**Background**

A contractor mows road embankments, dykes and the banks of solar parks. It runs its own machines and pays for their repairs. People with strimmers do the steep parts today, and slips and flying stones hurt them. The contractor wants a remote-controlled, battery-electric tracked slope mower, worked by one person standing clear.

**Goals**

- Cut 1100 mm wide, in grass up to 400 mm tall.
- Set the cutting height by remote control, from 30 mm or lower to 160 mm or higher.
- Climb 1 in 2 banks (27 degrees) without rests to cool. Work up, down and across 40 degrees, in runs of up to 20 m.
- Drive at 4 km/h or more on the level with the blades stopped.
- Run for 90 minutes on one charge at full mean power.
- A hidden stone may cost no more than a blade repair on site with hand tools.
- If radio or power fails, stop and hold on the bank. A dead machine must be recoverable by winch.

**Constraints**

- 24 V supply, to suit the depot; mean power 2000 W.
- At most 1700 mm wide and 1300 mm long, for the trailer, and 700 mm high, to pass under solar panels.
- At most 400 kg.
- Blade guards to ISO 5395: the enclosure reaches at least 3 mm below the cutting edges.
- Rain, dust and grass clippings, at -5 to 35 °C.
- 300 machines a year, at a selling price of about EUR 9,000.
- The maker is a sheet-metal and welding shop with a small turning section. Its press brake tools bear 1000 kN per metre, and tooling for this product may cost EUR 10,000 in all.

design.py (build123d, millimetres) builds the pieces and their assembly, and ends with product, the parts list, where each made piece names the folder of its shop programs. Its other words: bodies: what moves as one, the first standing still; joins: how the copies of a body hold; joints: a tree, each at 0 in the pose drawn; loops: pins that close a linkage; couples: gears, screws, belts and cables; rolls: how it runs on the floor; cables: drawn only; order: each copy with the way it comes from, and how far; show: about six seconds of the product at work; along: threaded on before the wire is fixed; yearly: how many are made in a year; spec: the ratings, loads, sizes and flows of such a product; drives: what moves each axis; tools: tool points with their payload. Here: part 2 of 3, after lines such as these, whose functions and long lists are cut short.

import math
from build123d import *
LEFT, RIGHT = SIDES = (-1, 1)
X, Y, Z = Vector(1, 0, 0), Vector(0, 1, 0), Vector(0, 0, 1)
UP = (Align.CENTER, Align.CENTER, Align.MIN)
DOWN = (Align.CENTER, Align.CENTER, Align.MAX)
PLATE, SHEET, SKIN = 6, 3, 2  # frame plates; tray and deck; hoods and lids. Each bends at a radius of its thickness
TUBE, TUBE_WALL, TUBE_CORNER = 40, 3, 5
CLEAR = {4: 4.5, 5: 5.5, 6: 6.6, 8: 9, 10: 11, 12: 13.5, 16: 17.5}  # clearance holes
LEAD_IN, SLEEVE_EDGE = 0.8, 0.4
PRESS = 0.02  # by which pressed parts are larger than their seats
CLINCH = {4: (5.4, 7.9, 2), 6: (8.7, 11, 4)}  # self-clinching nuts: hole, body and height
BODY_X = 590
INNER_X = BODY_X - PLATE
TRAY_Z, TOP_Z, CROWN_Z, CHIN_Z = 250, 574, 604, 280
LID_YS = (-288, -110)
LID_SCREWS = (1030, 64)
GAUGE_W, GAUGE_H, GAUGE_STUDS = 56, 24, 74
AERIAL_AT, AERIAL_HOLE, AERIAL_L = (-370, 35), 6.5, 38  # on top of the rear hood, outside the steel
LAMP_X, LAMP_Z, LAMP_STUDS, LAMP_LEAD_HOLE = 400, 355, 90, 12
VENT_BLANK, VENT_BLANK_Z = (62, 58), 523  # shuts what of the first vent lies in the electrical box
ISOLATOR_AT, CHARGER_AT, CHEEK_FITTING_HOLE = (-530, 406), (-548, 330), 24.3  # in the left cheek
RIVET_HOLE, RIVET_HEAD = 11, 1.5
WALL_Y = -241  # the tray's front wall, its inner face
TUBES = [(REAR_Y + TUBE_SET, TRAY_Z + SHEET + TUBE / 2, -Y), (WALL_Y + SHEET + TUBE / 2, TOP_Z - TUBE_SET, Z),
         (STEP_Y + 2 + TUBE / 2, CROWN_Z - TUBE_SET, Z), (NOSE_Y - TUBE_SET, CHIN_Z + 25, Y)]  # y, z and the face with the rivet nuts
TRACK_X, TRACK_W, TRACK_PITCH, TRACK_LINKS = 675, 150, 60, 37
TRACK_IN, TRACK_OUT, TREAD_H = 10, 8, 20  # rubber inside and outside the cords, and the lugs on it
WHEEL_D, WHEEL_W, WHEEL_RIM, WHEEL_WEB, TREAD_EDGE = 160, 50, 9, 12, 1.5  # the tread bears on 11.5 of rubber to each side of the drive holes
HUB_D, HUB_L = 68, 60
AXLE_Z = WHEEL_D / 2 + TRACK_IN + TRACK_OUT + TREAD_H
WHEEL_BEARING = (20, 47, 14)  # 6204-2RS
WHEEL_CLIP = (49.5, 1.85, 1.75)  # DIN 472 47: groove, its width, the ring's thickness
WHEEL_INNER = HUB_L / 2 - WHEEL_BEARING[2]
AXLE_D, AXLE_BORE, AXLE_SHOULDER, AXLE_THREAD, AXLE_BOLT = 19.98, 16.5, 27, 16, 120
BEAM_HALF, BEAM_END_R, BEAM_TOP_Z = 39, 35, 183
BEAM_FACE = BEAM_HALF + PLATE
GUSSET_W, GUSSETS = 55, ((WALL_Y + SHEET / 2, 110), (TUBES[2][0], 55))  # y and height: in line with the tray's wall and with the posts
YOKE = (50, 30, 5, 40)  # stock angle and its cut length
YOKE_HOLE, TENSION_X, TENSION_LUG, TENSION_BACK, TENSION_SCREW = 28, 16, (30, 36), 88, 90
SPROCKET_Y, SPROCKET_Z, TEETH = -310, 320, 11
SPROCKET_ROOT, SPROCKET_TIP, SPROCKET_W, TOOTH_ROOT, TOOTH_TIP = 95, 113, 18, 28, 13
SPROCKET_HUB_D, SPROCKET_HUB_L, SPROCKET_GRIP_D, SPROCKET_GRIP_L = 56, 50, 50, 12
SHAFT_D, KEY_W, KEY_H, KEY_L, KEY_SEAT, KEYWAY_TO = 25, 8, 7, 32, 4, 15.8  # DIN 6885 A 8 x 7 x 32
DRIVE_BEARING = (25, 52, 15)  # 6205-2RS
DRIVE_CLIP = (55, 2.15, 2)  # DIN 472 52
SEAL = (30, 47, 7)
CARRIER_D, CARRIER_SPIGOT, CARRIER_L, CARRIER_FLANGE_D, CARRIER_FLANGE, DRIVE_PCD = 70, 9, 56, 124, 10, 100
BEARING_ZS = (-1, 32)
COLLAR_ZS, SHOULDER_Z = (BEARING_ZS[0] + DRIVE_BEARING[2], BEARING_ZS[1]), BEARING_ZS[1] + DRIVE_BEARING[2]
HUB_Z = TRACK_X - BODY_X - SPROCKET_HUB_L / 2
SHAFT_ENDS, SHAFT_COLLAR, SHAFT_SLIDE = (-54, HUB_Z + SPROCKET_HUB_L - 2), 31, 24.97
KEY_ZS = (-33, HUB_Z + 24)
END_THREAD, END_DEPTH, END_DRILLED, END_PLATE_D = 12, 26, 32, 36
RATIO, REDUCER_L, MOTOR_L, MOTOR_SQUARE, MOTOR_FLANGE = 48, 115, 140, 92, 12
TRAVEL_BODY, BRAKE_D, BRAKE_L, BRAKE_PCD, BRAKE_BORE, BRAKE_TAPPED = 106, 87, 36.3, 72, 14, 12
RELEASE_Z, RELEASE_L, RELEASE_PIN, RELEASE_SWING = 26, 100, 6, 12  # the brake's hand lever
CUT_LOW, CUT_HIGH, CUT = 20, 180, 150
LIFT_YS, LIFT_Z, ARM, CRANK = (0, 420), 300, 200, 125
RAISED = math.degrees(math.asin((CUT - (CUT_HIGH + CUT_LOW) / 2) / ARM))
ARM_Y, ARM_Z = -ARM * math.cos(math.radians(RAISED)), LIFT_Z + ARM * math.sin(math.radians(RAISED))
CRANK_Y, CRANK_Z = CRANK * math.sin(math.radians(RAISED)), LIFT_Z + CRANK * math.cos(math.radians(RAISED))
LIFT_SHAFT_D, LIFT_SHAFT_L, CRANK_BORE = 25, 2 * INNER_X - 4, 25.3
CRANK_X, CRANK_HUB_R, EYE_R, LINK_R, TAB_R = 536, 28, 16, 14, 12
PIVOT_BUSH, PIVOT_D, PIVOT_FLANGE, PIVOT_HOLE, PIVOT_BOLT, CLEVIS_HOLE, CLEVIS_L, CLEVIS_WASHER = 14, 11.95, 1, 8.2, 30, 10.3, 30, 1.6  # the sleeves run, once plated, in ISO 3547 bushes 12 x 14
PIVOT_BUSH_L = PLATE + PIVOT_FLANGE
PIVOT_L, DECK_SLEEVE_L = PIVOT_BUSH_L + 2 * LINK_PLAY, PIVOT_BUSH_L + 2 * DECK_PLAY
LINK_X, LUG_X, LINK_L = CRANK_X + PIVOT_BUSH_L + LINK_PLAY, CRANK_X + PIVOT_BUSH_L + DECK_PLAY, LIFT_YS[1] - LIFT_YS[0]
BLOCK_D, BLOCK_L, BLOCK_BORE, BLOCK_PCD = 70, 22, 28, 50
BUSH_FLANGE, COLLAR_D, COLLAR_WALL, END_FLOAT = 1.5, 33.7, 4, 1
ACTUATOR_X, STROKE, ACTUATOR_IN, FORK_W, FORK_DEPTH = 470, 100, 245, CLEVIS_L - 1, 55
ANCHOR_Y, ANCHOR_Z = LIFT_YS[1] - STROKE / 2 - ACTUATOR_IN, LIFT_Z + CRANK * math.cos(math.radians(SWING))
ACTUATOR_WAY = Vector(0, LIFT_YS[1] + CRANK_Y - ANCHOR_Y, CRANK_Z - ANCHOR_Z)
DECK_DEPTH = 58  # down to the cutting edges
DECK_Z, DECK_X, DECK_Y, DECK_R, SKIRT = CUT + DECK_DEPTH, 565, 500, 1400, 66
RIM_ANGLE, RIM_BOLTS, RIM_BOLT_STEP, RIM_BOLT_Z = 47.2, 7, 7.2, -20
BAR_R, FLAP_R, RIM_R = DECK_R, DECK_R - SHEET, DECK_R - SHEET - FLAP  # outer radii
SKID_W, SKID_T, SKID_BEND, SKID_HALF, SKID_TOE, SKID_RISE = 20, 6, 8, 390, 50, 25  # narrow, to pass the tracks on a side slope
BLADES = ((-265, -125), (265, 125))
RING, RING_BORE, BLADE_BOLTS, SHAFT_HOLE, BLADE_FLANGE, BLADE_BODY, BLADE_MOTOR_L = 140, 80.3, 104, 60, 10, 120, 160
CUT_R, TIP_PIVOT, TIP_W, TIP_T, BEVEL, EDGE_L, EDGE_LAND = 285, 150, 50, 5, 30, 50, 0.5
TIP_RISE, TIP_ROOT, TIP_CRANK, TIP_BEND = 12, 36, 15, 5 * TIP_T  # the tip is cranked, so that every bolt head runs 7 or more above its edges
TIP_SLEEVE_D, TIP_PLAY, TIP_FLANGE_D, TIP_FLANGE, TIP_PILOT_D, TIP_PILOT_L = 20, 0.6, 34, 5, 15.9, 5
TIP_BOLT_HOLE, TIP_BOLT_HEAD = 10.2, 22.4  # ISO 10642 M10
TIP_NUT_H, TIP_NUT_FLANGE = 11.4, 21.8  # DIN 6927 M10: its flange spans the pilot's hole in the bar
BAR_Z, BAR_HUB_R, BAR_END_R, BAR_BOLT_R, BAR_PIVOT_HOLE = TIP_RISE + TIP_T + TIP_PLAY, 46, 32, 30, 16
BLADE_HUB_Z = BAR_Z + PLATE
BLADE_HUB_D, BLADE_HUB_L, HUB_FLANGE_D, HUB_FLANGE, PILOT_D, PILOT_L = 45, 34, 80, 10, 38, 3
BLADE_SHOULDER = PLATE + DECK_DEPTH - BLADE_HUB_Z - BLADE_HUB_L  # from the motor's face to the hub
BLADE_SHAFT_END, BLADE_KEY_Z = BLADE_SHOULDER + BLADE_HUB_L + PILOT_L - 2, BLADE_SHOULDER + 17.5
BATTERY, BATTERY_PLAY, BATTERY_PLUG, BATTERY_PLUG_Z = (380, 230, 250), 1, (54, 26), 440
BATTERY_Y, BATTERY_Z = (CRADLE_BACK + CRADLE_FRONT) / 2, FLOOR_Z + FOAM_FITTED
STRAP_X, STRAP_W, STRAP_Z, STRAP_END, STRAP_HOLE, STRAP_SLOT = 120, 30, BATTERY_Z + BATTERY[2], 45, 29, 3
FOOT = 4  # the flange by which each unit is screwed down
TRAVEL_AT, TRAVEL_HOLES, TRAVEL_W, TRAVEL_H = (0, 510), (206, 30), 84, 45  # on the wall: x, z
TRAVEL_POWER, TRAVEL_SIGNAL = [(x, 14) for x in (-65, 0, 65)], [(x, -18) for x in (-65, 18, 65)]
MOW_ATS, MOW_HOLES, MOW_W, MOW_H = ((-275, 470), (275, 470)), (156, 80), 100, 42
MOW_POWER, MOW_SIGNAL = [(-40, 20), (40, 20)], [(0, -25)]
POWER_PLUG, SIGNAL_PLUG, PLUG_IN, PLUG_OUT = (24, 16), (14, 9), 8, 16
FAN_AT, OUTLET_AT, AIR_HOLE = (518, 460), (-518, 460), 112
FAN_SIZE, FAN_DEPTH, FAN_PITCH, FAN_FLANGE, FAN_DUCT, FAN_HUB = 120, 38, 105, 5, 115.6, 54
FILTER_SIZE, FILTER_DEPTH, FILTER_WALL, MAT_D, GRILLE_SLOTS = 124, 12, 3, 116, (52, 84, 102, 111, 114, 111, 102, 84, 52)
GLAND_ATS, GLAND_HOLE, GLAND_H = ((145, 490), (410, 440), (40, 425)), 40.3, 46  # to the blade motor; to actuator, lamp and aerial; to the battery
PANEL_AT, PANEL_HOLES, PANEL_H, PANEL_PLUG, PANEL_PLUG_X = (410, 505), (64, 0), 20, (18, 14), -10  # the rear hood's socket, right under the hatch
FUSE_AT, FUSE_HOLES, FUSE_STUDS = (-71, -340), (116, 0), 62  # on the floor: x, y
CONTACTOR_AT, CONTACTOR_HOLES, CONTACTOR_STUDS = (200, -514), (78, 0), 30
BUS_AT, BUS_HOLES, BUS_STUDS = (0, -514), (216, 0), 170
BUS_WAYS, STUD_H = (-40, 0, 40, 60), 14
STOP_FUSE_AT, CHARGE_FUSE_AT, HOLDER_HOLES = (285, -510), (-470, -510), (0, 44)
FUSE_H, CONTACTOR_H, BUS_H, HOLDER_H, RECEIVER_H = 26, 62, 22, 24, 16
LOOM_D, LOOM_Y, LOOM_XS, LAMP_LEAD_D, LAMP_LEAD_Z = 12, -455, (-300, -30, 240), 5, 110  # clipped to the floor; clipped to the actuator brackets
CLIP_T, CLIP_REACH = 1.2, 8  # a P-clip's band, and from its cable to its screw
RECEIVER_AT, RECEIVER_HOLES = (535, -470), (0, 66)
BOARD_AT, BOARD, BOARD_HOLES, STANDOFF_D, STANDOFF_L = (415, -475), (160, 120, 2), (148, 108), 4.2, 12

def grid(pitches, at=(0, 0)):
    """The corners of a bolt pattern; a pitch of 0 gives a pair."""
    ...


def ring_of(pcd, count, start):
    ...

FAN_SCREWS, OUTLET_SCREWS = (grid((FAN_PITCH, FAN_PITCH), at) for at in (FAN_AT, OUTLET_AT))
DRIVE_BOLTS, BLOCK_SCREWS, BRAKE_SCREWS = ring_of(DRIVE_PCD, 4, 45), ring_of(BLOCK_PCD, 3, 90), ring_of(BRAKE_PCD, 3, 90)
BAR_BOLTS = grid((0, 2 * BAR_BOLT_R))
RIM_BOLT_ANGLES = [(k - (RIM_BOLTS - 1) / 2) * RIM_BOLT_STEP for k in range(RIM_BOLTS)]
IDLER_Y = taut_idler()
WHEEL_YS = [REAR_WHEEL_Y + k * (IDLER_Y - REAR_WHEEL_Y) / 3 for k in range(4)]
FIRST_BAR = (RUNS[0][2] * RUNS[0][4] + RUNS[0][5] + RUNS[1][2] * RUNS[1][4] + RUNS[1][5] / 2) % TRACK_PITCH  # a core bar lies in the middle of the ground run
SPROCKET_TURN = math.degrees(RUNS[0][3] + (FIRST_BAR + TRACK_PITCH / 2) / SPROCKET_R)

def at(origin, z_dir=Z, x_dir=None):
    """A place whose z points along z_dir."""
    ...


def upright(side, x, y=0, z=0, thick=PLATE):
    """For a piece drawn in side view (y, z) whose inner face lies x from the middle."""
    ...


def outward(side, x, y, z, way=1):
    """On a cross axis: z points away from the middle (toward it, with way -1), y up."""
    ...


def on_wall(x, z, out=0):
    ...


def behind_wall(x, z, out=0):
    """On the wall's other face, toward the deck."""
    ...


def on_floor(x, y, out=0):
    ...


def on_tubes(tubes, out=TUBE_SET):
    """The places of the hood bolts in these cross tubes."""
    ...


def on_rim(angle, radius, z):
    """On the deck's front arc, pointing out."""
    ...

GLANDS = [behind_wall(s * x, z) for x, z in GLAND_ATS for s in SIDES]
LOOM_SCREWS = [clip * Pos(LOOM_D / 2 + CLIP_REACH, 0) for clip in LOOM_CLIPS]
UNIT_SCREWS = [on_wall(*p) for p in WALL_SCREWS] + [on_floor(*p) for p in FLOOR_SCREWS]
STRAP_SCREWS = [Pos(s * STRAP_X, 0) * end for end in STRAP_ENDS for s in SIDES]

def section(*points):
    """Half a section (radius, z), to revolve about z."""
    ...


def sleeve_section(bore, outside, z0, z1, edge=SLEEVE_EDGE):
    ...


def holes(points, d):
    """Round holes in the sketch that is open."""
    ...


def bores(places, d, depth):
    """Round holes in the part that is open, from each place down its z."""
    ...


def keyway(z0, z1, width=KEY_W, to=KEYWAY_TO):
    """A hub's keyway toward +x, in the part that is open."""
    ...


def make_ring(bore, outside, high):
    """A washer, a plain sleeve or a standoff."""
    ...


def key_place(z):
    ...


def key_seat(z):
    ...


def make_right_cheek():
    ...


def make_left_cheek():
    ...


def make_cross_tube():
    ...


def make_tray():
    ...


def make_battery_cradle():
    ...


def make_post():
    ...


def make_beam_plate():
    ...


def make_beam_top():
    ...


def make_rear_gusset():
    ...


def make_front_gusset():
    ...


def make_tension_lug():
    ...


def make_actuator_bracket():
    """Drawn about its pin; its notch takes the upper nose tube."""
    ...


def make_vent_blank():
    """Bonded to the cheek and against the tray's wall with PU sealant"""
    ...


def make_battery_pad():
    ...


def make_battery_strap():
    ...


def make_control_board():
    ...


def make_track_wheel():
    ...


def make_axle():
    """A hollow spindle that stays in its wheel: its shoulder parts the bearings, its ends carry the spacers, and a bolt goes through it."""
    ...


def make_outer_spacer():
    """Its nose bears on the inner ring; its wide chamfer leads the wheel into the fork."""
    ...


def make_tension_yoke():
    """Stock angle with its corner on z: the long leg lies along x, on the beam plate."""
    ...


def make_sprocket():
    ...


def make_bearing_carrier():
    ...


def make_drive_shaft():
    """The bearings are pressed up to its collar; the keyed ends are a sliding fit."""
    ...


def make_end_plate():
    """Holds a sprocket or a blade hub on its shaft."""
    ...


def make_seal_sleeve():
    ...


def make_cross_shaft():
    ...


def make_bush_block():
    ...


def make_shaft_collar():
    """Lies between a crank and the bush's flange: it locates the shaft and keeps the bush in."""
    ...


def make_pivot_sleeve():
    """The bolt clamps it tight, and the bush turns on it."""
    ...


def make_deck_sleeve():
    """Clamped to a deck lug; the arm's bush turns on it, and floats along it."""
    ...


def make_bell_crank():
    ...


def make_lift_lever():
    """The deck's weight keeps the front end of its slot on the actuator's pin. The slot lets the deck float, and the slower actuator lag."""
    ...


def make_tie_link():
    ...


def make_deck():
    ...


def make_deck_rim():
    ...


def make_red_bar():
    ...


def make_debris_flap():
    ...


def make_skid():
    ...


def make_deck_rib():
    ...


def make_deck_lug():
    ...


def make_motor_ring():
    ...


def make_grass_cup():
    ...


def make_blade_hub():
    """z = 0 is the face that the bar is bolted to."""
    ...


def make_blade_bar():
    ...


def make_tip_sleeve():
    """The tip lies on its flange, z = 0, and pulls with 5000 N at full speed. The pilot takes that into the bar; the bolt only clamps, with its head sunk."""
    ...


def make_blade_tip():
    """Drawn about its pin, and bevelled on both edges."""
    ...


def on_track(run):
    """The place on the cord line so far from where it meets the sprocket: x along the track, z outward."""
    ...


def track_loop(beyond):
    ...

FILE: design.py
def make_track():
    """Each core bar carries two lugs and two guide horns; the sprocket's teeth enter the holes between the bars."""
    root = 4
    with BuildPart() as link:
        with BuildSketch(Plane.XY.offset(TRACK_OUT - root)):
            Polygon((-14, 14), (14, 14), (22, 30), (14, 46), (14, TRACK_W / 2 - 1), (-14, TRACK_W / 2 - 1), (-14, 46), (-22, 30), align=None)
            mirror(about=Plane.XZ)
        for face in link.pending_faces[:]:
            extrude(face, amount=TREAD_H + root, dir=Z, taper=10)
        with BuildSketch(Plane.XY.offset(2 - TRACK_IN)) as horns:
            with GridLocations(0, WHEEL_W + 18, 1, 2):
                Rectangle(26, 14)
        extrude(horns.sketch, amount=-18, taper=10)
    with BuildPart() as part:
        extrude(track_loop(TRACK_OUT), amount=TRACK_W / 2, both=True)
        extrude(track_loop(-TRACK_IN), amount=TRACK_W / 2, both=True, mode=Mode.SUBTRACT)
        with Locations(*[on_track(FIRST_BAR + k * TRACK_PITCH) for k in range(TRACK_LINKS)]):
            add(link.part)
        with Locations(*[on_track(FIRST_BAR + (k + 0.5) * TRACK_PITCH) for k in range(TRACK_LINKS)]):
            Box(TOOTH_ROOT + 6, SPROCKET_W + 6, 3 * TRACK_IN, mode=Mode.SUBTRACT)
    return part.part


# Bought: standard parts

def hexagon(across, z=0):
    with BuildSketch(Plane.XY.offset(z)) as sketch:
        RegularPolygon(across / 2, 6, major_radius=False)
    return sketch.sketch


def shank(d, length):
    return section((0, -length), (d / 2 - 0.6, -length), (d / 2, 0.6 - length), (d / 2, 0), (0, 0))


def make_cap_screw(d, length):
    head, key = {3: (5.5, 2.5), 4: (7, 3), 6: (10, 5), 8: (13, 6), 10: (16, 8)}[d]
    with BuildPart() as part:
        Cylinder(head / 2, d, align=UP)
        chamfer(part.edges().group_by(Axis.Z)[-1], d / 10)
        revolve(shank(d, length), Axis.Z)
        extrude(hexagon(key, d), amount=-0.55 * d, mode=Mode.SUBTRACT)
    return part.part


def make_button_screw(d, length):
    head, high, key = {6: (10.5, 3.3, 4), 8: (14, 4.4, 5)}[d]
    with BuildPart() as part:
        revolve(section((0, 0), (head / 2, 0), (head / 2, 0.15 * high), (0.45 * head, 0.4 * high), (0.34 * head, 0.78 * high), (0.22 * head, high), (0, high)), Axis.Z)
        revolve(shank(d, length), Axis.Z)
        extrude(hexagon(key, high), amount=-0.6 * high, mode=Mode.SUBTRACT)
    return part.part


def make_tip_bolt():
    """ISO 10642 M10 x 35; z = 0 is the top of its head."""
    with BuildPart() as part:
        revolve(section((0, 0), (TIP_BOLT_HEAD / 2, 0), (0, -TIP_BOLT_HEAD / 2)), Axis.Z)
        revolve(shank(10, 35), Axis.Z)
        extrude(hexagon(6), amount=-4.4, mode=Mode.SUBTRACT)
    return part.part


def make_hood_stud():
    """ISO 13918 PT, welded under the nose hood: it keeps the unbolted hood from sliding off"""
    with BuildPart() as part:
        revolve(section((0, 0), (4.5, 0), (4.5, 1), (3.6, 1), (3.6, 2), (4, 2), (4, 19.25), (3.25, 20), (0, 20)), Axis.Z)
    return part.part


def make_hex_bolt(d, length, across, high, flange=0):
    with BuildPart() as part:
        extrude(hexagon(across), amount=high)
        if flange:
            revolve(section((0, 0), (flange / 2, 0), (flange / 2, 0.15 * d), (across / 2 - 0.2, 0.3 * d), (0, 0.3 * d)), Axis.Z)
        revolve(shank(d, length), Axis.Z)
    return part.part


def make_nut(d, across, high, flange=0, collar=0):
    with BuildPart() as part:
        extrude(hexagon(across), amount=high)
        if flange:
            revolve(section((0, 0), (flange / 2, 0), (flange / 2, 0.15 * d), (across / 2 - 0.2, 0.3 * d), (0, 0.3 * d)), Axis.Z)
        if collar:
            Cylinder(across / 2 - 0.5, high + collar, align=UP)
        Cylinder(d / 2, high + collar, align=UP, mode=Mode.SUBTRACT)
    return part.part


def make_flanged_sleeve(bore, outside, length, flange, t):
    """A bush, a rivet nut or a clinch nut: the flange stands on z = 0."""
    with BuildPart() as part:
        revolve(section((bore / 2, t - length), (outside / 2 - 0.3, t - length), (outside / 2, t - length + 0.3), (outside / 2, 0), (flange / 2, 0), (flange / 2, t), (bore / 2, t)), Axis.Z)
    return part.part


def make_clinch_nut(d):
    hole, across, high = CLINCH[d]
    return make_flanged_sleeve(d, hole, high + 0.9, across, high)


def make_shoulder_screw():
    """ISO 7379; z = 0 is the shoulder's end."""
    top = CLEVIS_L + 7
    with BuildPart() as part:
        revolve(section((0, -13), (3.25, -13), (4, -12.25), (4, -2.8), (3.1, -2.8), (3.1, 0), (5, 0), (5, CLEVIS_L), (8, CLEVIS_L), (8, top - 0.6), (7.4, top), (0, top)), Axis.Z)
        extrude(hexagon(5, top), amount=-4.2, mode=Mode.SUBTRACT)
    return part.part


def make_bearing_rings(bore, outside, width):
    split = bore + 8.6
    with BuildPart() as outer:
        revolve(section((split / 2 + 0.1, 0.3), (outside / 2 - 4, 0.3), (outside / 2 - 4, 0), (outside / 2, 0), (outside / 2, width), (outside / 2 - 4, width), (outside / 2 - 4, width - 0.3), (split / 2 + 0.1, width - 0.3)), Axis.Z)
    return make_ring(bore, split, width), outer.part


def make_circlip(groove, _, t):
    with BuildPart() as part:
        with BuildSketch():
            Circle(groove / 2)
            with Locations((0, -0.9)):
                Circle(groove / 2 - 3.5, mode=Mode.SUBTRACT)
            with Locations((0, 3.5 - groove / 2)):
                with GridLocations(12.4, 0, 2, 1):
                    Circle(2.6)
                    Circle(1.25, mode=Mode.SUBTRACT)  # for the pliers
                Rectangle(7.3, 12, mode=Mode.SUBTRACT)
        extrude(amount=t)
    return part.part


def make_shaft_seal():
    """z = 0 is its air side."""
    r, R, w = SEAL[0] / 2, SEAL[1] / 2 + PRESS, SEAL[2]
    with BuildPart() as part:
        revolve(section((R - 0.6, 0), (R, 0.7), (R, w), (R - 2.2, w), (R - 2.2, 2), (r + 2.2, 2), (r + 2.6, w - 0.4), (r + 1.6, w - 0.4), (r, 5), (r + 1.4, 1.6), (r, 0.7), (r, 0.3), (r + 1.5, 0)), Axis.Z)
    return part.part


def make_key():
    with BuildPart() as part:
        with BuildSketch():
            SlotOverall(KEY_L, KEY_W + PRESS)
        extrude(amount=KEY_H)
        chamfer(part.edges().group_by(Axis.Z)[0] + part.edges().group_by(Axis.Z)[-1], 0.3)
    return part.part


def make_cable_clip(d):
    """It stands on z = 0; the cable runs along y."""
    screw, centre = d / 2 + CLIP_REACH, (0, d / 2 + CLIP_T)
    with BuildPart() as part:
        with BuildSketch(Plane.XZ):
            with Locations(centre):
                Circle(d / 2 + CLIP_T)
            Rectangle(screw + 5, 2 * CLIP_T + 0.2, align=(Align.MIN, Align.MIN))
            holes([centre], d)
        extrude(amount=5, both=True)
        fillet(part.edges().filter_by(Axis.Z).group_by(Axis.X)[-1], 4)
        bores([Pos(screw, 0, d)], 4.4, d)
    return part.part


# Bought: motors and gearing. Each unit's output points along z from its mounting face

def make_reducer_case():
    with BuildPart() as part:
        revolve(section((0, 0), (60, 0), (60, -26), (57, -26), (57, -REDUCER_L + 22), (0, -REDUCER_L + 22)), Axis.Z)
        with BuildSketch(Plane.XY.offset(-REDUCER_L)):
            RectangleRounded(116, 116, 12)
        extrude(amount=22)
        revolve(section((0, 0), (CARRIER_D / 2 + 0.05, 0), (CARRIER_D / 2 + 0.05, -4), (22.55, -4), (22.55, -30), (44, -30), (44, -72), (20.05, -72), (20.05, 4 - REDUCER_L), (47.55, 4 - REDUCER_L), (47.55, -REDUCER_L), (0, -REDUCER_L)), Axis.Z, mode=Mode.SUBTRACT)
        bores([Pos(*p) for p in DRIVE_BOLTS], 10, 23)
        bores([at((*p, -REDUCER_L), -Z) for p in grid((MOTOR_SQUARE, MOTOR_SQUARE))], 8, 17)
    return part.part


def make_reducer_output():
    """Hollow shaft, planet carrier and planets; the teeth are left off"""
    with BuildPart() as part:
        revolve(section((0, -5), (22.5, -5), (22.5, -30.2), (42, -30.2), (42, -52), (0, -52)), Axis.Z)
        with Locations((0, 0, -52)):
            with PolarLocations(26.5, 3):
                Cylinder(17, 19.8, align=DOWN)
        bores([Pos(0, 0, -5)], SHAFT_D, -5 - SHAFT_ENDS[0] - PLATE + 0.5)
        keyway(SHAFT_ENDS[0] + PLATE, -5)
    return part.part


def make_reducer_input():
    """Sun pinion with the socket for the motor's shaft."""
    with BuildPart() as part:
        revolve(section((0, -52.2), (9, -52.2), (9, -72.2), (20, -72.2), (20, 4.2 - REDUCER_L), (0, 4.2 - REDUCER_L)), Axis.Z)
        bores([Pos(0, 0, 35 - REDUCER_L)], 19, 35)
        keyway(-REDUCER_L, 35 - REDUCER_L, 6, 12.3)
    return part.part


def motor_case(square, flange, bolts, body, length, spigot, shaft, gland):
    """A ribbed case with a square flange, hollow for its stator."""
    with BuildPart() as part:
        with BuildSketch():
            RectangleRounded(square, square, 12)
            holes(grid((bolts, bolts)), CLEAR[8])
        extrude(amount=-flange)
        Cylinder(body / 2, length, align=DOWN)
        Cylinder(spigot / 2, 3, align=UP)
        for k in range(7):
            revolve(sleeve_section(body - 5, body + 4, -flange - 18 - 11 * k, -flange - 12 - 11 * k), Axis.Z, mode=Mode.SUBTRACT)
        with Locations(gland):
            Cylinder(10, 22, align=DOWN)
        bores([Pos(0, 0, -18)], body - 12, length - 36)
        bores([Pos(0, 0, 3)], shaft + 0.1, 22)
    return part.part


def make_motor_stator(body, length):
    """Laminations and end windings, between the case's end shields."""
    r, R = body / 2 - 25, body / 2 - 6
    with BuildPart() as part:
        revolve(section((r, -38), (r + 3, -38), (r + 3, -24), (R - 4, -24), (R - 4, -38), (R, -38), (R, 38 - length), (R - 4, 38 - length), (R - 4, 24 - length), (r + 3, 24 - length), (r + 3, 38 - length), (r, 38 - length)), Axis.Z)
    return part.part


TRAVEL_GLAND = at((0, TRAVEL_BODY / 2 + 14, 26 - MOTOR_L), Y)
BLADE_GLAND = Pos(0, 0, -BLADE_MOTOR_L - 16) * Rot(180, 0, 0)


def make_travel_motor_case():
    with BuildPart() as part:
        add(motor_case(112, MOTOR_FLANGE, MOTOR_SQUARE, TRAVEL_BODY, MOTOR_L, 95, 20, TRAVEL_GLAND))
        bores([at((0, 0, -MOTOR_L), -Z)], 20.1, 19)
        bores([at((x, -y, -MOTOR_L), -Z) for x, y in BRAKE_SCREWS], 4, BRAKE_TAPPED)
    return part.part


def make_travel_motor_rotor():
    """Keyed at both ends: for the reducer and for the brake."""
    r, stub = TRAVEL_BODY / 2 - 25.5, BRAKE_BORE / 2
    with BuildPart() as part:
        revolve(section((0, 34.8), (9.5, 34.8), (9.5, 4), (10, 4), (10, -18.2), (16, -18.2), (16, -38), (r, -38), (r, 38 - MOTOR_L), (16, 38 - MOTOR_L), (16, 18.2 - MOTOR_L), (10, 18.2 - MOTOR_L), (10, -MOTOR_L), (stub, -MOTOR_L), (stub, -MOTOR_L - 20), (0, -MOTOR_L - 20)), Axis.Z)
        with Locations((9, 0, 20)):
            Box(6, 6, 25)
        with Locations((stub - 0.5, 0, -MOTOR_L - 10)):
            Box(5, 5, 14)
    return part.part


def make_brake_body():
    """Coil, springs and armature plate, on three sleeves, with two pins for the hand lever; the leads leave at -y."""
    r = BRAKE_D / 2
    with BuildPart() as part:
        revolve(section((12.5, 6.2), (r - 0.5, 6.2), (r - 0.5, 11.2), (30, 11.2), (30, 11.5), (r, 11.5), (r, BRAKE_L - 1), (r - 1, BRAKE_L), (12.5, BRAKE_L)), Axis.Z)
        with Locations(*BRAKE_SCREWS):
            Cylinder(4, 12, align=UP)
        with Locations(*[at((0, s * (r - 1), RELEASE_Z), Y * s) for s in SIDES]):
            Cylinder(RELEASE_PIN / 2, 8, align=UP)
        bores([Pos(*p, BRAKE_L) for p in BRAKE_SCREWS], 4.3, BRAKE_L)
    return part.part


def make_brake_disc():
    with BuildPart() as part:
        revolve(section((BRAKE_BORE / 2, 0.1), (30, 0.1), (30, 6.1), (12, 6.1), (12, 18), (BRAKE_BORE / 2, 18)), Axis.Z)
        keyway(0, 18, 5, 9.3)
    return part.part


def make_brake_lever():
    """A stirrup about its pins, with the handle along x. Pulled over, it latches the brake open, so that a dead mower can be towed."""
    r = BRAKE_D / 2 + 3
    with BuildPart() as part:
        add(Pos(0, 0, -6) * make_ring(2 * r, 2 * r + 6, 12))
        split(bisect_by=Plane.YZ.offset(-6))
        bores([at((0, r + 3, 0), Y)], RELEASE_PIN + 0.1, 2 * r + 6)
        with Locations(at((r + 1, 0, 0), X)):
            Cylinder(4, RELEASE_L - r, align=UP)
        with Locations((RELEASE_L, 0, 0)):
            Sphere(10)
    return part.part


def make_blade_motor_case():
    return motor_case(132, BLADE_FLANGE, BLADE_BOLTS, BLADE_BODY, BLADE_MOTOR_L, 80, 32, BLADE_GLAND)


def make_blade_motor_rotor():
    r, end = BLADE_BODY / 2 - 25.5, BLADE_SHAFT_END
    with BuildPart() as part:
        revolve(section((0, end), (11.7, end), (SHAFT_SLIDE / 2, end - LEAD_IN), (SHAFT_SLIDE / 2, BLADE_SHOULDER), (16, BLADE_SHOULDER), (16, -18.2), (22, -18.2), (22, -38), (r, -38), (r, 38 - BLADE_MOTOR_L),
                        (12, 38 - BLADE_MOTOR_L), (12, 18.2 - BLADE_MOTOR_L), (0, 18.2 - BLADE_MOTOR_L)), Axis.Z)
        bores([Pos(0, 0, end)], END_THREAD, END_DEPTH)
        extrude(key_seat(BLADE_KEY_Z), amount=KEY_H, mode=Mode.SUBTRACT)
    return part.part


ACTUATOR_GLAND = at((13, -40, 12), -Z)


def fork(depth):
    """A clevis cut into the part that is open: the pin lies along x, and the slot ends at z = depth."""
    with Locations((0, 0, depth / 4)):
        Box(PLATE + 0.6, 40, 1.5 * abs(depth), mode=Mode.SUBTRACT)
    bores([at((FORK_W, 0, 0), X)], CLEVIS_HOLE, 2 * FORK_W)


def make_actuator_housing():
    """About its rear pin; the rod points along z, the motor lies at -y."""
    with BuildPart() as part:
        with BuildSketch(Plane.XY.offset(22)):
            with Locations((0, -20)):
                RectangleRounded(44, 86, 16)
        extrude(amount=36)
        with BuildSketch(Plane.XY.offset(58)):
            RectangleRounded(36, 36, 7)
        extrude(amount=ACTUATOR_IN - FORK_DEPTH - 68)
        with Locations((0, -41, 58)):
            Cylinder(20, 85, align=UP)
        with Locations((0, 0, 5)):
            Box(FORK_W, 24, 34)
        with Locations(ACTUATOR_GLAND):
            Cylinder(5, 11, align=DOWN)
        fork(25)
        bores([Pos(0, 0, ACTUATOR_IN)], 24.2, ACTUATOR_IN - 39.8)
    return part.part


def make_actuator_rod():
    """About its front pin."""
    with BuildPart() as part:
        Cylinder(12, ACTUATOR_IN - 40, align=DOWN)
        with Locations((0, 0, 12)):
            Box(FORK_W, 24, FORK_DEPTH + 20, align=DOWN)
        fork(-FORK_DEPTH)
    return part.part


# Bought: electrics. Each stands on z = 0

def make_battery():
    """Seven cell groups and their protection board in a steel case, with grooves for the straps and a grip in each end. Drawn solid"""
    long, wide, high = BATTERY
    with BuildPart() as part:
        Box(*BATTERY, align=UP)
        fillet(part.edges().filter_by(Axis.X).group_by(Axis.Z)[-1], 12)
        with Locations(*[(s * STRAP_X, 0, high) for s in SIDES]):
            Box(STRAP_W + BATTERY_PLAY, wide, SHEET, align=DOWN, mode=Mode.SUBTRACT)
        with Locations(*[(s * long / 2, 0, high - 40) for s in SIDES]):
            Box(50, 110, 32, mode=Mode.SUBTRACT)
        extrude(at((0, -wide / 2, BATTERY_PLUG_Z - BATTERY_Z), -Y) * plug_section(BATTERY_PLUG), amount=-PLUG_IN, mode=Mode.SUBTRACT)
    return part.part


def plug_section(size, z=0):
    """Two cut corners key the plug."""
    with BuildSketch(Plane.XY.offset(z)) as sketch:
        Rectangle(*size)
        chamfer(sketch.vertices().group_by(Axis.X)[-1], size[1] / 4)
    return sketch.sketch


def make_plug(size):
    with BuildPart() as part:
        extrude(plug_section((size[0], size[1] + 2 * PRESS)), amount=-PLUG_IN)
        Box(size[0] + 2, size[1] + 2, PLUG_OUT, align=UP)
        chamfer(part.edges().group_by(Axis.Z)[-1], 1.2)
    return part.part


def footed_box(pitches, foot, body):
    """A housing on a flange with holes for M4."""
    with BuildPart() as part:
        with BuildSketch():
            RectangleRounded(*foot, 4)
            holes(grid(pitches), CLEAR[4])
        extrude(amount=FOOT)
        with BuildSketch():
            RectangleRounded(*body[:2], 4)
        extrude(amount=body[2])
    return part.part


def make_controller(pitches, wide, high, power, signal):
    """A finned aluminium case with keyed sockets in its face."""
    long = pitches[0] - 16
    with BuildPart() as part:
        add(footed_box(pitches, (long + 30, wide), (long, wide, high)))
        with Locations((0, 0, high / 2 + FOOT / 2)):
            with GridLocations(12, wide, int(long / 12) - 1, 2):
                Box(6, 16, high - FOOT, mode=Mode.SUBTRACT)
        for places, size in ((power, POWER_PLUG), (signal, SIGNAL_PLUG)):
            for p in places:
                extrude(Pos(*p) * plug_section(size, high), amount=-PLUG_IN, mode=Mode.SUBTRACT)
    return part.part


def make_stud_unit(pitches, wide, high, studs, ways=()):
    """Fuse holder, contactor or distribution block: two M8 studs, and a fused terminal for each branch. Its cover and the cables' lugs are left off"""
    with BuildPart() as part:
        add(footed_box(pitches, (pitches[0] + 14, wide), (pitches[0] - 16, wide, high)))
        for p in grid((studs, 0)):
            extrude(Pos(*p) * hexagon(13, high), amount=6)
            with Locations((*p, high)):
                Cylinder(4, STUD_H, align=UP)
        if ways:
            with Locations(*[(x, 0, high) for x in ways]):
                Box(14, 30, STUD_H, align=UP)
    return part.part


def make_fuse_holder():
    return footed_box(HOLDER_HOLES, (20, HOLDER_HOLES[1] + 14), (20, HOLDER_HOLES[1] - 16, HOLDER_H))


def make_panel_socket():
    with BuildPart() as part:
        add(footed_box(PANEL_HOLES, (PANEL_HOLES[0] + 14, 24), (PANEL_HOLES[0] - 16, 24, PANEL_H)))
        extrude(Pos(PANEL_PLUG_X, 0) * plug_section(PANEL_PLUG, PANEL_H), amount=-PLUG_IN, mode=Mode.SUBTRACT)
    return part.part


def make_fan_frame():
    """It blows toward +z, into the box."""
    with BuildPart() as part:
        with BuildSketch(Plane.XY, Plane.XY.offset(FAN_DEPTH - FAN_FLANGE)):
            RectangleRounded(FAN_SIZE, FAN_SIZE, 6)
            holes(grid((FAN_PITCH, FAN_PITCH)), 4.3)
        extrude(amount=FAN_FLANGE)
        Cylinder(FAN_SIZE / 2 - 0.2, FAN_DEPTH, align=UP)
        Cylinder(FAN_DUCT / 2, FAN_DEPTH, align=UP, mode=Mode.SUBTRACT)
        with Locations((0, 0, FAN_DEPTH)):
            Cylinder(FAN_HUB / 2, 4.5, align=DOWN)
            with PolarLocations(0, 2, angular_range=180):
                Box(FAN_DUCT + 2, 4.6, 4.5, align=DOWN)
    return part.part


def make_fan_rotor():
    high = FAN_DEPTH - 5.4
    with BuildPart() as part:
        with Locations((0, 0, 0.5 + high / 2)):
            Cylinder(FAN_HUB / 2, high)
            with PolarLocations(40, 5):
                Box(38, 44, 1.2, rotation=(40, 0, 0))
            Cylinder(FAN_DUCT / 2 - 1.5, high, mode=Mode.INTERSECT)
    return part.part


def make_filter_grille():
    """It holds its mat against the wall. The slats are drawn flat, and the snap-off front in one with the frame"""
    screws = grid((FAN_PITCH, FAN_PITCH))
    with BuildPart() as part:
        with BuildSketch():
            RectangleRounded(FILTER_SIZE, FILTER_SIZE, 6)
            holes(screws, CLEAR[4])
            for k, length in enumerate(GRILLE_SLOTS):
                with Locations((0, 12 * (k - len(GRILLE_SLOTS) // 2))):
                    SlotOverall(length, 9.5, mode=Mode.SUBTRACT)
        extrude(amount=FILTER_DEPTH)
        Cylinder(MAT_D / 2, FILTER_DEPTH - FILTER_WALL, align=UP, mode=Mode.SUBTRACT)
        bores([Pos(*p, FILTER_DEPTH) for p in screws], 8, FILTER_DEPTH - FILTER_WALL)
    return part.part


def make_filter_mat():
    with BuildPart() as part:
        Cylinder(MAT_D / 2, FILTER_DEPTH - FILTER_WALL, align=UP)
    return part.part


def make_gland_body():
    """Its sealing ring lies on z = 0, and the cable leaves along z. The largest plug, 31.6 across its corners, passes the bore."""
    with BuildPart() as part:
        revolve(section((16.4, -14), (19.3, -14), (20, -13.3), (20, 1), (23.1, 1), (23.1, 30.4), (19.7, 30.4), (19.7, 11), (16.4, 11)), Axis.Z)
        with BuildSketch(Plane.XY.offset(1)):
            RegularPolygon(26.5, 6, major_radius=False)
            Circle(20, mode=Mode.SUBTRACT)
        extrude(amount=10)
    return part.part


def make_gland_seal():
    """The insert, which is slit to go round the cable after its plug has passed, and the ring under the hexagon."""
    with BuildPart() as part:
        revolve(section((6.1, 11), (19.65, 11), (19.65, 32.2), (16.6, 42.8), (6.1, 42.8)), Axis.Z)
        with Locations((0, 0, 11)):
            Box(20, 0.2, GLAND_H, align=(Align.MIN, Align.CENTER, Align.MIN), mode=Mode.SUBTRACT)
        add(make_ring(40.2, 53, 1))
    return part.part


def make_gland_dome():
    with BuildPart() as part:
        extrude(hexagon(53, 12), amount=17.4)
        revolve(section((0, 29), (25.4, 29), (25.4, 32.2), (24.2, 37.5), (21.4, 42.2), (17.2, GLAND_H), (0, GLAND_H)), Axis.Z)
        revolve(section((0, 11), (23.15, 11), (23.15, 30.8), (19.7, 32.3), (16.7, 42.8), (16.7, GLAND_H), (0, GLAND_H)), Axis.Z, mode=Mode.SUBTRACT)
    return part.part


def make_panel_fitting(*profile):
    """A round fitting; z = 0 is the panel's outer face."""
    with BuildPart() as part:
        revolve(section(*profile), Axis.Z)
    return part.part

def make_panel_nut(d, across, high):
    """In its unit's coordinates: behind a panel as thick as the hoods."""
    with BuildPart() as part:
        extrude(hexagon(across, -SKIN), amount=-high)
        bores([Pos()], d, SKIN + high)
    return part.part


def make_stop_nut():
    with BuildPart() as part:
        with BuildSketch(Plane.XY.offset(-SKIN)):
            Circle(14.5)
            holes([(0, 0)], 22)
            holes(ring_of(29, 12, 0), 2.9)
        extrude(amount=-6)
    return part.part


def make_stop_head():
    with BuildPart() as part:
        with Locations((0, 0, 20)):
            Cylinder(15, 19, align=UP)
        fillet(part.edges().group_by(Axis.Z)[-1], 9.5)
        with Locations((0, 0, 10.2)):
            Cylinder(9, 10, align=UP)
    return part.part


def make_stop_contacts():
    """Two blocks; the wires go in at their ends."""
    with BuildPart() as part:
        with Locations((0, 0, -13)):
            Box(29.5, 29.5, 6, align=DOWN)
        with Locations((0, 0, -19)):
            with GridLocations(10, 0, 2, 1):
                Box(9.7, 38, 28, align=DOWN)
    return part.part


def make_start_body():
    with BuildPart() as part:
        revolve(section((0, -30), (8.5, -30), (8.5, -16), (9.5, -16), (9.5, 0), (11, 0), (11, 1.2), (10.2, 2), (7.35, 2), (7.35, -3.1), (0, -3.1)), Axis.Z)
        with Locations((0, 0, -30)):
            with GridLocations(4.75, 0, 3, 1):
                Box(0.5, 2.8, 7, align=DOWN)
    return part.part


def make_isolator():
    """Goes in from behind: z = 0 is the face that bears on the cheek."""
    with BuildPart() as part:
        revolve(section((0, -40), (27, -40), (27, 0), (12, 0), (12, PLATE + 9), (5, PLATE + 9), (5, 0), (0, 0)), Axis.Z)
        with Locations((0, 0, 2)):  # the bayonet
            Cylinder(8.5, 4, align=UP, mode=Mode.SUBTRACT)
            Box(17, 3.4, PLATE + 7, align=UP, mode=Mode.SUBTRACT)
        with Locations((0, 0, -40)):
            with GridLocations(0, 28, 1, 2):
                Cylinder(5, 16, align=DOWN)
    return part.part


def make_isolator_key():
    with BuildPart() as part:
        Cylinder(4.95, PLATE + 14, align=UP)
        with Locations(at((0, 0, 4.4), Y)):
            Cylinder(1.5, 16)
        with BuildSketch(Plane.XY.offset(PLATE + 14)):
            SlotOverall(46, 11)
        extrude(amount=14)
    return part.part


def studded(pitch, length):
    """Two M4 studs behind the fitting that is open."""
    with GridLocations(pitch, 0, 2, 1):
        Cylinder(2, length, align=DOWN)


def make_gauge():
    with BuildPart() as part:
        with BuildSketch():
            RectangleRounded(GAUGE_STUDS + 10, GAUGE_H + 10, 4)
        extrude(amount=3)
        with BuildSketch():
            RectangleRounded(GAUGE_W, GAUGE_H, 1.5)
        extrude(amount=-18)
        studded(GAUGE_STUDS, 9)
        with Locations((0, 0, 3)):
            Box(GAUGE_W, GAUGE_H - 2, 1, align=DOWN, mode=Mode.SUBTRACT)
    return part.part


def make_lamp_housing():
    with BuildPart() as part:
        with BuildSketch():
            SlotOverall(124, 50)
        extrude(amount=16)
        studded(LAMP_STUDS, 9)
        Cylinder(5, 8, align=DOWN)
    return part.part


def make_lamp_lens():
    with BuildPart() as part:
        with BuildSketch(Plane.XY.offset(16)):
            SlotOverall(116, 42)
        extrude(amount=7)
        fillet(part.edges().group_by(Axis.Z)[-1], 5)
    return part.part


# Where the copies go

FLIP = Rot(180, 0, 0)
DECK = Pos(0, 0, DECK_Z)
DECK_ENDS = [DECK * Rot(0, 0, angle) for angle in (180, 0)]
WHEELS = [(s * TRACK_X, y) for s in SIDES for y in WHEEL_YS]
PINS = [(s, y) for y in LIFT_YS for s in SIDES]  # the rear shaft's left and right end, then the front shaft's
CUTTERS = [Pos(*centre, CUT) * Rot(0, 0, angle) for centre, angle in zip(BLADES, (30, 120))]
TIPS = [cutter * Rot(0, 0, angle) * Pos(TIP_PIVOT, 0) for cutter in CUTTERS for angle in (0, 180)]
CLEVISES = [(s, y, z) for s in SIDES for y, z in ((ANCHOR_Y, ANCHOR_Z), (LIFT_YS[1] + CRANK_Y, CRANK_Z))]
TENSIONERS = [(s * TRACK_X + way * BEAM_FACE, way) for s in SIDES for way in SIDES]
LID_POSTS = [Pos(*p, TOP_Z) for y in LID_YS for p in grid(LID_SCREWS, (0, y))]
LAMP_CLIPS = [at((s * (ACTUATOR_X - PLATE / 2), ANCHOR_Y, ANCHOR_Z + LAMP_LEAD_Z), -X * s, Z) for s in SIDES]
CLIP_SCREWS = LOOM_SCREWS + [clip * Pos(LAMP_LEAD_D / 2 + CLIP_REACH, 0) for clip in LAMP_CLIPS]
BATTERY_SOCKET = at((0, BATTERY_Y - BATTERY[1] / 2, BATTERY_PLUG_Z), -Y)
AERIAL = Pos(*AERIAL_AT, TOP_Z)
FILTERS = [behind_wall(*place) for place in (FAN_AT, OUTLET_AT)]
PANEL_SOCKET = on_wall(*PANEL_AT, PANEL_H) * Pos(PANEL_PLUG_X, 0)
ISOLATOR, CHARGER = outward(LEFT, INNER_X, *ISOLATOR_AT), outward(LEFT, BODY_X, *CHARGER_AT)
POWER_SOCKETS = [on_wall(*TRAVEL_AT, TRAVEL_H) * Pos(*p) for p in TRAVEL_POWER] + [on_wall(*place, MOW_H) * Pos(*p) for place in MOW_ATS for p in MOW_POWER]
SIGNAL_SOCKETS = [on_wall(*TRAVEL_AT, TRAVEL_H) * Pos(*p) for p in TRAVEL_SIGNAL] + [on_wall(*place, MOW_H) * Pos(*p) for place in MOW_ATS for p in MOW_SIGNAL]
BOARD_Z = TRAY_Z + STANDOFF_L


def both_ends(reach):
    """On each axle, to each side of its wheel, pointing away from it."""
    return [at((x + way * reach, y, AXLE_Z), X * way) for x, y in WHEELS for way in SIDES]


def drive(side, z=0):
    return outward(side, BODY_X + z, SPROCKET_Y, SPROCKET_Z)


def spindle(side, z=0):
    """On the drive shaft, turned so that the teeth stand in the track."""
    return drive(side, z) * Rot(0, 0, SPROCKET_TURN if side == RIGHT else 180 - SPROCKET_TURN)


def motor(side):
    return drive(side, -PLATE - REDUCER_L) * Rot(0, 0, 90 * side)


def brake(side):
    return motor(side) * Pos(0, 0, -MOTOR_L) * FLIP


def release(side):
    return at((brake(side) * Pos(0, 0, RELEASE_Z)).position, -X * side, Z)


def on_axles(way):
    """On the outer (way 1) or inner (-1) beam plate; at the idlers, on their yokes."""
    return [outward(s, TRACK_X + way * (BEAM_FACE + YOKE[2] * (y == WHEEL_YS[-1])), y, AXLE_Z, way) for s in SIDES for y in WHEEL_YS]


def blade_shaft(cutter):
    return cutter * Pos(0, 0, DECK_DEPTH + PLATE) * FLIP


def blade_motor(centre):
    return DECK * Pos(*centre, PLATE) * FLIP


def actuator(side, out=0):
    return at((side * ACTUATOR_X, ANCHOR_Y, ANCHOR_Z), ACTUATOR_WAY, X) * Pos(0, 0, out)


def across(x, y, way=1):
    """On each beam's top, for a piece drawn in rear view; its x points away from the middle (toward it, with way -1)."""
    return [at((s * x, y + s * way * PLATE / 2, BEAM_TOP_Z + PLATE), -Y * s * way, X * s * way) for s in SIDES]


def pivots(link, arm):
    """On the four cranks' pins and then on the four arms'; each is the x and the way of outward()."""
    return [outward(s, x, y + dy, z, way) for (x, way), dy, z in ((link, CRANK_Y, CRANK_Z), (arm, ARM_Y, ARM_Z)) for s, y in PINS]


def behind(place, depth):
    return place * Pos(0, 0, -depth) * FLIP


def placed(piece, places):
    return [place * piece for place in places]


if __name__ == "__main__":
    wheel_inner_ring, wheel_outer_ring = make_bearing_rings(*WHEEL_BEARING)
    drive_inner_ring, drive_outer_ring = make_bearing_rings(*DRIVE_BEARING)
    assembly = Compound(children=[
        upright(RIGHT, INNER_X) * make_right_cheek(),  # Right cheek-1
        upright(LEFT, INNER_X) * make_left_cheek(),  # Left cheek-1
        *placed(make_cross_tube(), [at((0, y, z), face) for y, z, face in TUBES]),  # Cross tube
        Location() * make_tray(),  # Tray-1
        *placed(make_beam_top(), [at((s * INNER_X, 0, BEAM_TOP_Z + PLATE * (s == LEFT)), Z * s, X * s) for s in SIDES]),  # Beam top
        *placed(make_beam_plate(), [upright(s, x) for s in SIDES for x in (TRACK_X - BEAM_FACE, TRACK_X + BEAM_HALF)]),  # Beam plate
        *placed(make_rear_gusset(), across(BODY_X, GUSSETS[0][0])),  # Rear gusset
        *placed(make_front_gusset(), across(BODY_X, GUSSETS[1][0])),  # Front gusset
        *placed(make_post(), across(INNER_X, GUSSETS[1][0], -1)),  # Post
        Location() * make_battery_cradle(),  # Battery cradle-1
        *placed(make_tension_lug(), [at((x, IDLER_Y - TENSION_BACK, AXLE_Z), Y, X * way) for x, way in TENSIONERS]),  # Tension lug
        *placed(make_actuator_bracket(), [upright(s, ACTUATOR_X - PLATE / 2, ANCHOR_Y, ANCHOR_Z) for s in SIDES]),  # Actuator bracket
        *placed(make_flanged_sleeve(8, RIVET_HOLE, 18, 16, RIVET_HEAD), on_tubes(range(len(TUBES)), TUBE / 2)),  # Rivet nut
        *placed(make_vent_blank(), [upright(s, INNER_X - SKIN, WALL_Y, VENT_BLANK_Z, SKIN) for s in SIDES]),  # Vent blank

        *placed(make_track_wheel(), [at((x, y, AXLE_Z), X) for x, y in WHEELS]),  # Track wheel
        *placed(make_circlip(*WHEEL_CLIP), both_ends(WHEEL_INNER - WHEEL_CLIP[2])),  # Wheel circlip
        *placed(wheel_outer_ring, both_ends(WHEEL_INNER)),  # Wheel bearing outer
        *placed(wheel_inner_ring, both_ends(WHEEL_INNER)),  # Wheel bearing inner
        *placed(make_outer_spacer(), both_ends(HUB_L / 2)),  # Outer spacer
        *placed(make_axle(), [at((x, y, AXLE_Z), X) for x, y in WHEELS]),  # Axle
        *placed(make_hex_bolt(AXLE_THREAD, AXLE_BOLT, 21, 14.4, 35), on_axles(1)),  # Axle bolt
        *placed(make_nut(AXLE_THREAD, 24, 16, 34.5), on_axles(-1)),  # Axle nut
        *placed(make_tension_yoke(), [at((x, IDLER_Y - YOKE_HOLE, AXLE_Z), -Z * way, Y) for x, way in TENSIONERS]),  # Tension yoke
        *placed(make_hex_bolt(12, TENSION_SCREW, 18, 7.5), [at((x + way * TENSION_X, IDLER_Y - YOKE_HOLE - TENSION_SCREW, AXLE_Z), -Y) for x, way in TENSIONERS]),  # Tension screw
        *placed(make_nut(12, 18, 10.8), [at((x + way * TENSION_X, IDLER_Y - TENSION_BACK + PLATE * (k > 0), AXLE_Z), Y * k) for k in SIDES for x, way in TENSIONERS]),  # Jam nut
        *placed(make_track(), [at((s * TRACK_X, 0, 0), X) for s in SIDES]),  # Track

        *placed(make_reducer_case(), [drive(s, -PLATE) for s in SIDES]),  # Reducer case
        *placed(make_reducer_output(), [spindle(s, -PLATE) for s in SIDES]),  # Reducer output
        *placed(make_reducer_input(), [motor(s) * Pos(0, 0, REDUCER_L) for s in SIDES]),  # Reducer input
        *placed(make_travel_motor_case(), [motor(s) for s in SIDES]),  # Travel motor case
        *placed(make_motor_stator(TRAVEL_BODY, MOTOR_L), [motor(s) for s in SIDES]),  # Travel motor stator
        *placed(make_travel_motor_rotor(), [motor(s) for s in SIDES]),  # Travel motor rotor
        *placed(make_cap_screw(8, 25), [behind(motor(s) * Pos(*p), MOTOR_FLANGE) for s in SIDES for p in grid((MOTOR_SQUARE, MOTOR_SQUARE))]),  # Travel motor screw
        *placed(make_brake_body(), [brake(s) for s in SIDES]),  # Brake body
        *placed(make_brake_disc(), [brake(s) for s in SIDES]),  # Brake disc
        *placed(make_brake_lever(), [release(s) for s in SIDES]),  # Brake lever
        *placed(make_cap_screw(4, 45), [brake(s) * Pos(*p, BRAKE_L) for s in SIDES for p in BRAKE_SCREWS]),  # Brake screw
        *placed(make_bearing_carrier(), [drive(s) for s in SIDES]),  # Bearing carrier
        *placed(make_cap_screw(10, 35), [drive(s, CARRIER_FLANGE) * Pos(*p) for s in SIDES for p in DRIVE_BOLTS]),  # Carrier screw
        *placed(make_drive_shaft(), [spindle(s) for s in SIDES]),  # Drive shaft
        *placed(drive_outer_ring, [drive(s, z) for s in SIDES for z in BEARING_ZS]),  # Drive bearing outer
        *placed(drive_inner_ring, [drive(s, z) for s in SIDES for z in BEARING_ZS]),  # Drive bearing inner
        *placed(make_circlip(*DRIVE_CLIP), [drive(s, BEARING_ZS[0] - DRIVE_CLIP[2]) for s in SIDES]),  # Carrier circlip
        *placed(make_shaft_seal(), [drive(s, CARRIER_L - LEAD_IN) * FLIP for s in SIDES]),  # Shaft seal
        *placed(make_seal_sleeve(), [drive(s, SHOULDER_Z) for s in SIDES]),  # Seal sleeve
        *placed(make_sprocket(), [spindle(s, TRACK_X - BODY_X) for s in SIDES]),  # Sprocket
        *placed(make_key(), [spindle(s) * key_place(z) for s in SIDES for z in KEY_ZS] + [blade_shaft(c) * key_place(BLADE_KEY_Z) for c in CUTTERS]),  # Key
        *placed(make_end_plate(), [drive(s, HUB_Z + SPROCKET_HUB_L) for s in SIDES] + [behind(c, PILOT_L - BLADE_HUB_Z) for c in CUTTERS]),  # End plate
        *placed(make_hex_bolt(END_THREAD, 30, 18, 7.5), [drive(s, HUB_Z + SPROCKET_HUB_L + PLATE) for s in SIDES] + [behind(c, PILOT_L + PLATE - BLADE_HUB_Z) for c in CUTTERS]),  # End bolt

        *placed(make_cross_shaft(), [at((0, y, LIFT_Z), X) for y in LIFT_YS]),  # Cross shaft
        *placed(make_bell_crank(), [upright(s, CRANK_X, y, LIFT_Z) * Rot(0, 0, -RAISED) for s, y in PINS]),  # Bell crank
        *placed(make_lift_lever(), [upright(s, ACTUATOR_X - PLATE / 2, LIFT_YS[1], LIFT_Z) * Rot(0, 0, -RAISED) for s in SIDES]),  # Lift lever
        *placed(make_bush_block(), [outward(s, INNER_X, y, LIFT_Z, -1) for s, y in PINS]),  # Bush block
        *placed(make_flanged_sleeve(LIFT_SHAFT_D + 0.08, BLOCK_BORE + 2 * PRESS, 21.5, 35, BUSH_FLANGE), [outward(s, INNER_X - BLOCK_L, y, LIFT_Z, -1) for s, y in PINS]),  # Shaft bush
        *placed(make_shaft_collar(), [outward(s, CRANK_X + PLATE, y, LIFT_Z) for s, y in PINS]),  # Shaft collar
        *placed(make_button_screw(8, 20), [outward(s, BODY_X, y, LIFT_Z) * Pos(*p) for s, y in PINS for p in BLOCK_SCREWS]),  # Block screw
        *placed(make_tie_link(), [upright(s, LINK_X, sum(LIFT_YS) / 2 + CRANK_Y, CRANK_Z) for s in SIDES]),  # Tie link
        *placed(make_flanged_sleeve(PIVOT_D + 0.08, PIVOT_BUSH + 2 * PRESS, PIVOT_BUSH_L, 20, PIVOT_FLANGE), pivots((LINK_X, -1), (CRANK_X + PLATE, 1))),  # Pivot bush
        *placed(make_pivot_sleeve(), [outward(s, CRANK_X + PLATE, y + CRANK_Y, CRANK_Z) for s, y in PINS]),  # Pivot sleeve
        *placed(make_deck_sleeve(), [outward(s, LUG_X, y + ARM_Y, ARM_Z, -1) for s, y in PINS]),  # Deck sleeve
        *placed(make_hex_bolt(8, PIVOT_BOLT, 13, 8.1, 18), pivots((CRANK_X + PLATE + PIVOT_L, 1), (LUG_X - DECK_SLEEVE_L, -1))),  # Pivot bolt
        *placed(make_nut(8, 13, 6.8, collar=2.4), pivots((CRANK_X, -1), (LUG_X + PLATE, 1))),  # Pivot nut
        *placed(make_actuator_housing(), [actuator(s) for s in SIDES]),  # Actuator housing
        *placed(make_actuator_rod(), [actuator(s, ACTUATOR_WAY.length) for s in SIDES]),  # Actuator rod
        *placed(make_shoulder_screw(), [outward(s, ACTUATOR_X + CLEVIS_L / 2, y, z, -1) for s, y, z in CLEVISES]),  # Clevis bolt
        *placed(make_ring(8.4, 16, CLEVIS_WASHER), [outward(s, ACTUATOR_X + CLEVIS_L / 2, y, z) for s, y, z in CLEVISES]),  # Clevis washer
        *placed(make_nut(8, 13, 8), [outward(s, ACTUATOR_X + CLEVIS_L / 2 + CLEVIS_WASHER, y, z) for s, y, z in CLEVISES]),  # Clevis nut

        DECK * make_deck(),  # Deck-1
        *placed(make_deck_rim(), DECK_ENDS),  # Deck rim
        *placed(make_skid(), [DECK * Pos(s * (DECK_X - SHEET + SKID_W / 2), 0, -SKIRT) for s in SIDES]),  # Skid
        DECK * Pos(0, 0, TUBE / 2) * make_deck_rib(),  # Deck rib-1
        *placed(make_deck_lug(), [upright(s, LUG_X, y + ARM_Y, ARM_Z) * Rot(0, 0, 180) for s, y in PINS]),  # Deck lug
        *placed(make_motor_ring(), [DECK * Pos(*centre) for centre in BLADES]),  # Motor ring
        *placed(make_grass_cup(), [behind(DECK * Pos(*centre), SHEET) for centre in BLADES]),  # Grass cup
        *placed(make_debris_flap(), DECK_ENDS),  # Debris flap
        *placed(make_red_bar(), DECK_ENDS),  # Red bar
        *placed(make_button_screw(6, 20), [end * on_rim(angle, BAR_R, RIM_BOLT_Z) for end in DECK_ENDS for angle in RIM_BOLT_ANGLES]),  # Bar screw
        *placed(make_nut(6, 10, 5.2, collar=1.8), [behind(end * on_rim(angle, RIM_R, RIM_BOLT_Z), SHEET) for end in DECK_ENDS for angle in RIM_BOLT_ANGLES]),  # Bar nut
        *placed(make_blade_motor_case(), [blade_motor(centre) for centre in BLADES]),  # Blade motor case
        *placed(make_motor_stator(BLADE_BODY, BLADE_MOTOR_L), [blade_motor(centre) for centre in BLADES]),  # Blade motor stator
        *placed(make_blade_motor_rotor(), [blade_shaft(c) for c in CUTTERS]),  # Blade motor rotor
        *placed(make_hex_bolt(8, 30, 13, 8.1, 18), [DECK * Pos(*p, PLATE + BLADE_FLANGE) for centre in BLADES for p in grid((BLADE_BOLTS, BLADE_BOLTS), centre)]),  # Blade motor bolt
        *placed(make_nut(8, 13, 8, 17.9), [behind(DECK * Pos(*p), SHEET) for centre in BLADES for p in grid((BLADE_BOLTS, BLADE_BOLTS), centre)]),  # Blade motor nut
        *placed(make_blade_hub(), [c * Pos(0, 0, BLADE_HUB_Z) for c in CUTTERS]),  # Blade hub
        *placed(make_blade_bar(), [c * Pos(0, 0, BAR_Z) for c in CUTTERS]),  # Blade bar
        *placed(make_hex_bolt(8, 16, 13, 8.1, 18), [behind(c * Pos(*p), -BAR_Z) for c in CUTTERS for p in BAR_BOLTS]),  # Blade bolt
        *placed(make_blade_tip(), TIPS),  # Blade tip
        *placed(make_tip_sleeve(), [tip * Pos(0, 0, TIP_RISE) for tip in TIPS]),  # Tip sleeve
        *placed(make_tip_bolt(), [behind(tip, TIP_FLANGE - TIP_RISE) for tip in TIPS]),  # Tip bolt
        *placed(make_nut(10, 15, TIP_NUT_H, TIP_NUT_FLANGE), [tip * Pos(0, 0, BLADE_HUB_Z) for tip in TIPS]),  # Tip nut

        on_floor(0, BATTERY_Y) * make_battery_pad(),  # Battery pad-1
        Pos(0, BATTERY_Y, BATTERY_Z) * make_battery(),  # Battery-1
        BATTERY_SOCKET * make_plug(BATTERY_PLUG),  # Battery plug-1
        *placed(make_battery_strap(), [Pos(s * STRAP_X, 0) for s in SIDES]),  # Battery strap
        *placed(make_button_screw(6, 16), [place * Pos(0, 0, SHEET) for place in STRAP_SCREWS]),  # Strap screw
        on_wall(*TRAVEL_AT) * make_controller(TRAVEL_HOLES, TRAVEL_W, TRAVEL_H, TRAVEL_POWER, TRAVEL_SIGNAL),  # Travel controller-1
        *placed(make_controller(MOW_HOLES, MOW_W, MOW_H, MOW_POWER, MOW_SIGNAL), [on_wall(*place) for place in MOW_ATS]),  # Blade controller
        *placed(make_plug(POWER_PLUG), POWER_SOCKETS),  # Power plug
        *placed(make_plug(SIGNAL_PLUG), SIGNAL_SOCKETS),  # Signal plug
        on_wall(*PANEL_AT) * make_panel_socket(),  # Panel socket-1
        PANEL_SOCKET * make_plug(PANEL_PLUG),  # Panel plug-1
        on_floor(*FUSE_AT) * make_stud_unit(FUSE_HOLES, 36, FUSE_H, FUSE_STUDS),  # Main fuse-1
        on_floor(*CONTACTOR_AT) * make_stud_unit(CONTACTOR_HOLES, 44, CONTACTOR_H, CONTACTOR_STUDS),  # Contactor-1
        on_floor(*BUS_AT) * make_stud_unit(BUS_HOLES, 44, BUS_H, BUS_STUDS, BUS_WAYS),  # Fuse block-1
        on_floor(*STOP_FUSE_AT) * make_fuse_holder(),  # Stop fuse-1
        on_floor(*CHARGE_FUSE_AT) * make_fuse_holder(),  # Charge fuse-1
        on_floor(*RECEIVER_AT) * footed_box(RECEIVER_HOLES, (32, 80), (32, 50, RECEIVER_H)),  # Receiver-1
        *placed(make_cap_screw(4, 10), [place * Pos(0, 0, FOOT) for place in UNIT_SCREWS]),  # Unit screw
        *placed(make_clinch_nut(4), [behind(place, SHEET) for place in UNIT_SCREWS + LOOM_SCREWS]),  # Tray nut
        *placed(make_ring(3, STANDOFF_D, STANDOFF_L), [Pos(*p, TRAY_Z) for p in grid(BOARD_HOLES, BOARD_AT)]),  # Standoff
        Pos(*BOARD_AT, BOARD_Z) * make_control_board(),  # Control board-1
        *placed(make_cap_screw(3, 8), [Pos(*p, BOARD_Z + BOARD[2]) for p in grid(BOARD_HOLES, BOARD_AT)]),  # Board screw
        on_wall(*FAN_AT) * make_fan_frame(),  # Fan frame-1
        on_wall(*FAN_AT) * make_fan_rotor(),  # Fan rotor-1
        *placed(make_filter_mat(), FILTERS),  # Filter mat
        *placed(make_filter_grille(), FILTERS),  # Filter grille
        *placed(make_cap_screw(4, 20), [behind_wall(*p, FILTER_WALL) for p in FAN_SCREWS + OUTLET_SCREWS]),  # Fan screw
        *placed(make_gland_body(), GLANDS),  # Gland body
        *placed(make_gland_seal(), GLANDS),  # Gland seal
        *placed(make_gland_dome(), GLANDS),  # Gland dome
        *placed(make_panel_nut(40, 50, 9.5), [place * Pos(0, 0, SKIN - SHEET) for place in GLANDS]),  # Gland nut
        AERIAL * make_panel_fitting((0, -10), (3, -10), (3, 0), (5, 0), (5, 15), (4, 18), (3.5, AERIAL_L), (0, AERIAL_L)),  # Aerial-1
        behind(AERIAL, SKIN) * make_nut(6, 10, 3),  # Aerial nut-1
        ISOLATOR * make_isolator(),  # Isolator-1
        ISOLATOR * Pos(0, 0, PLATE) * make_nut(24, 30, 5),  # Isolator nut-1
        ISOLATOR * make_isolator_key(),  # Isolator key-1
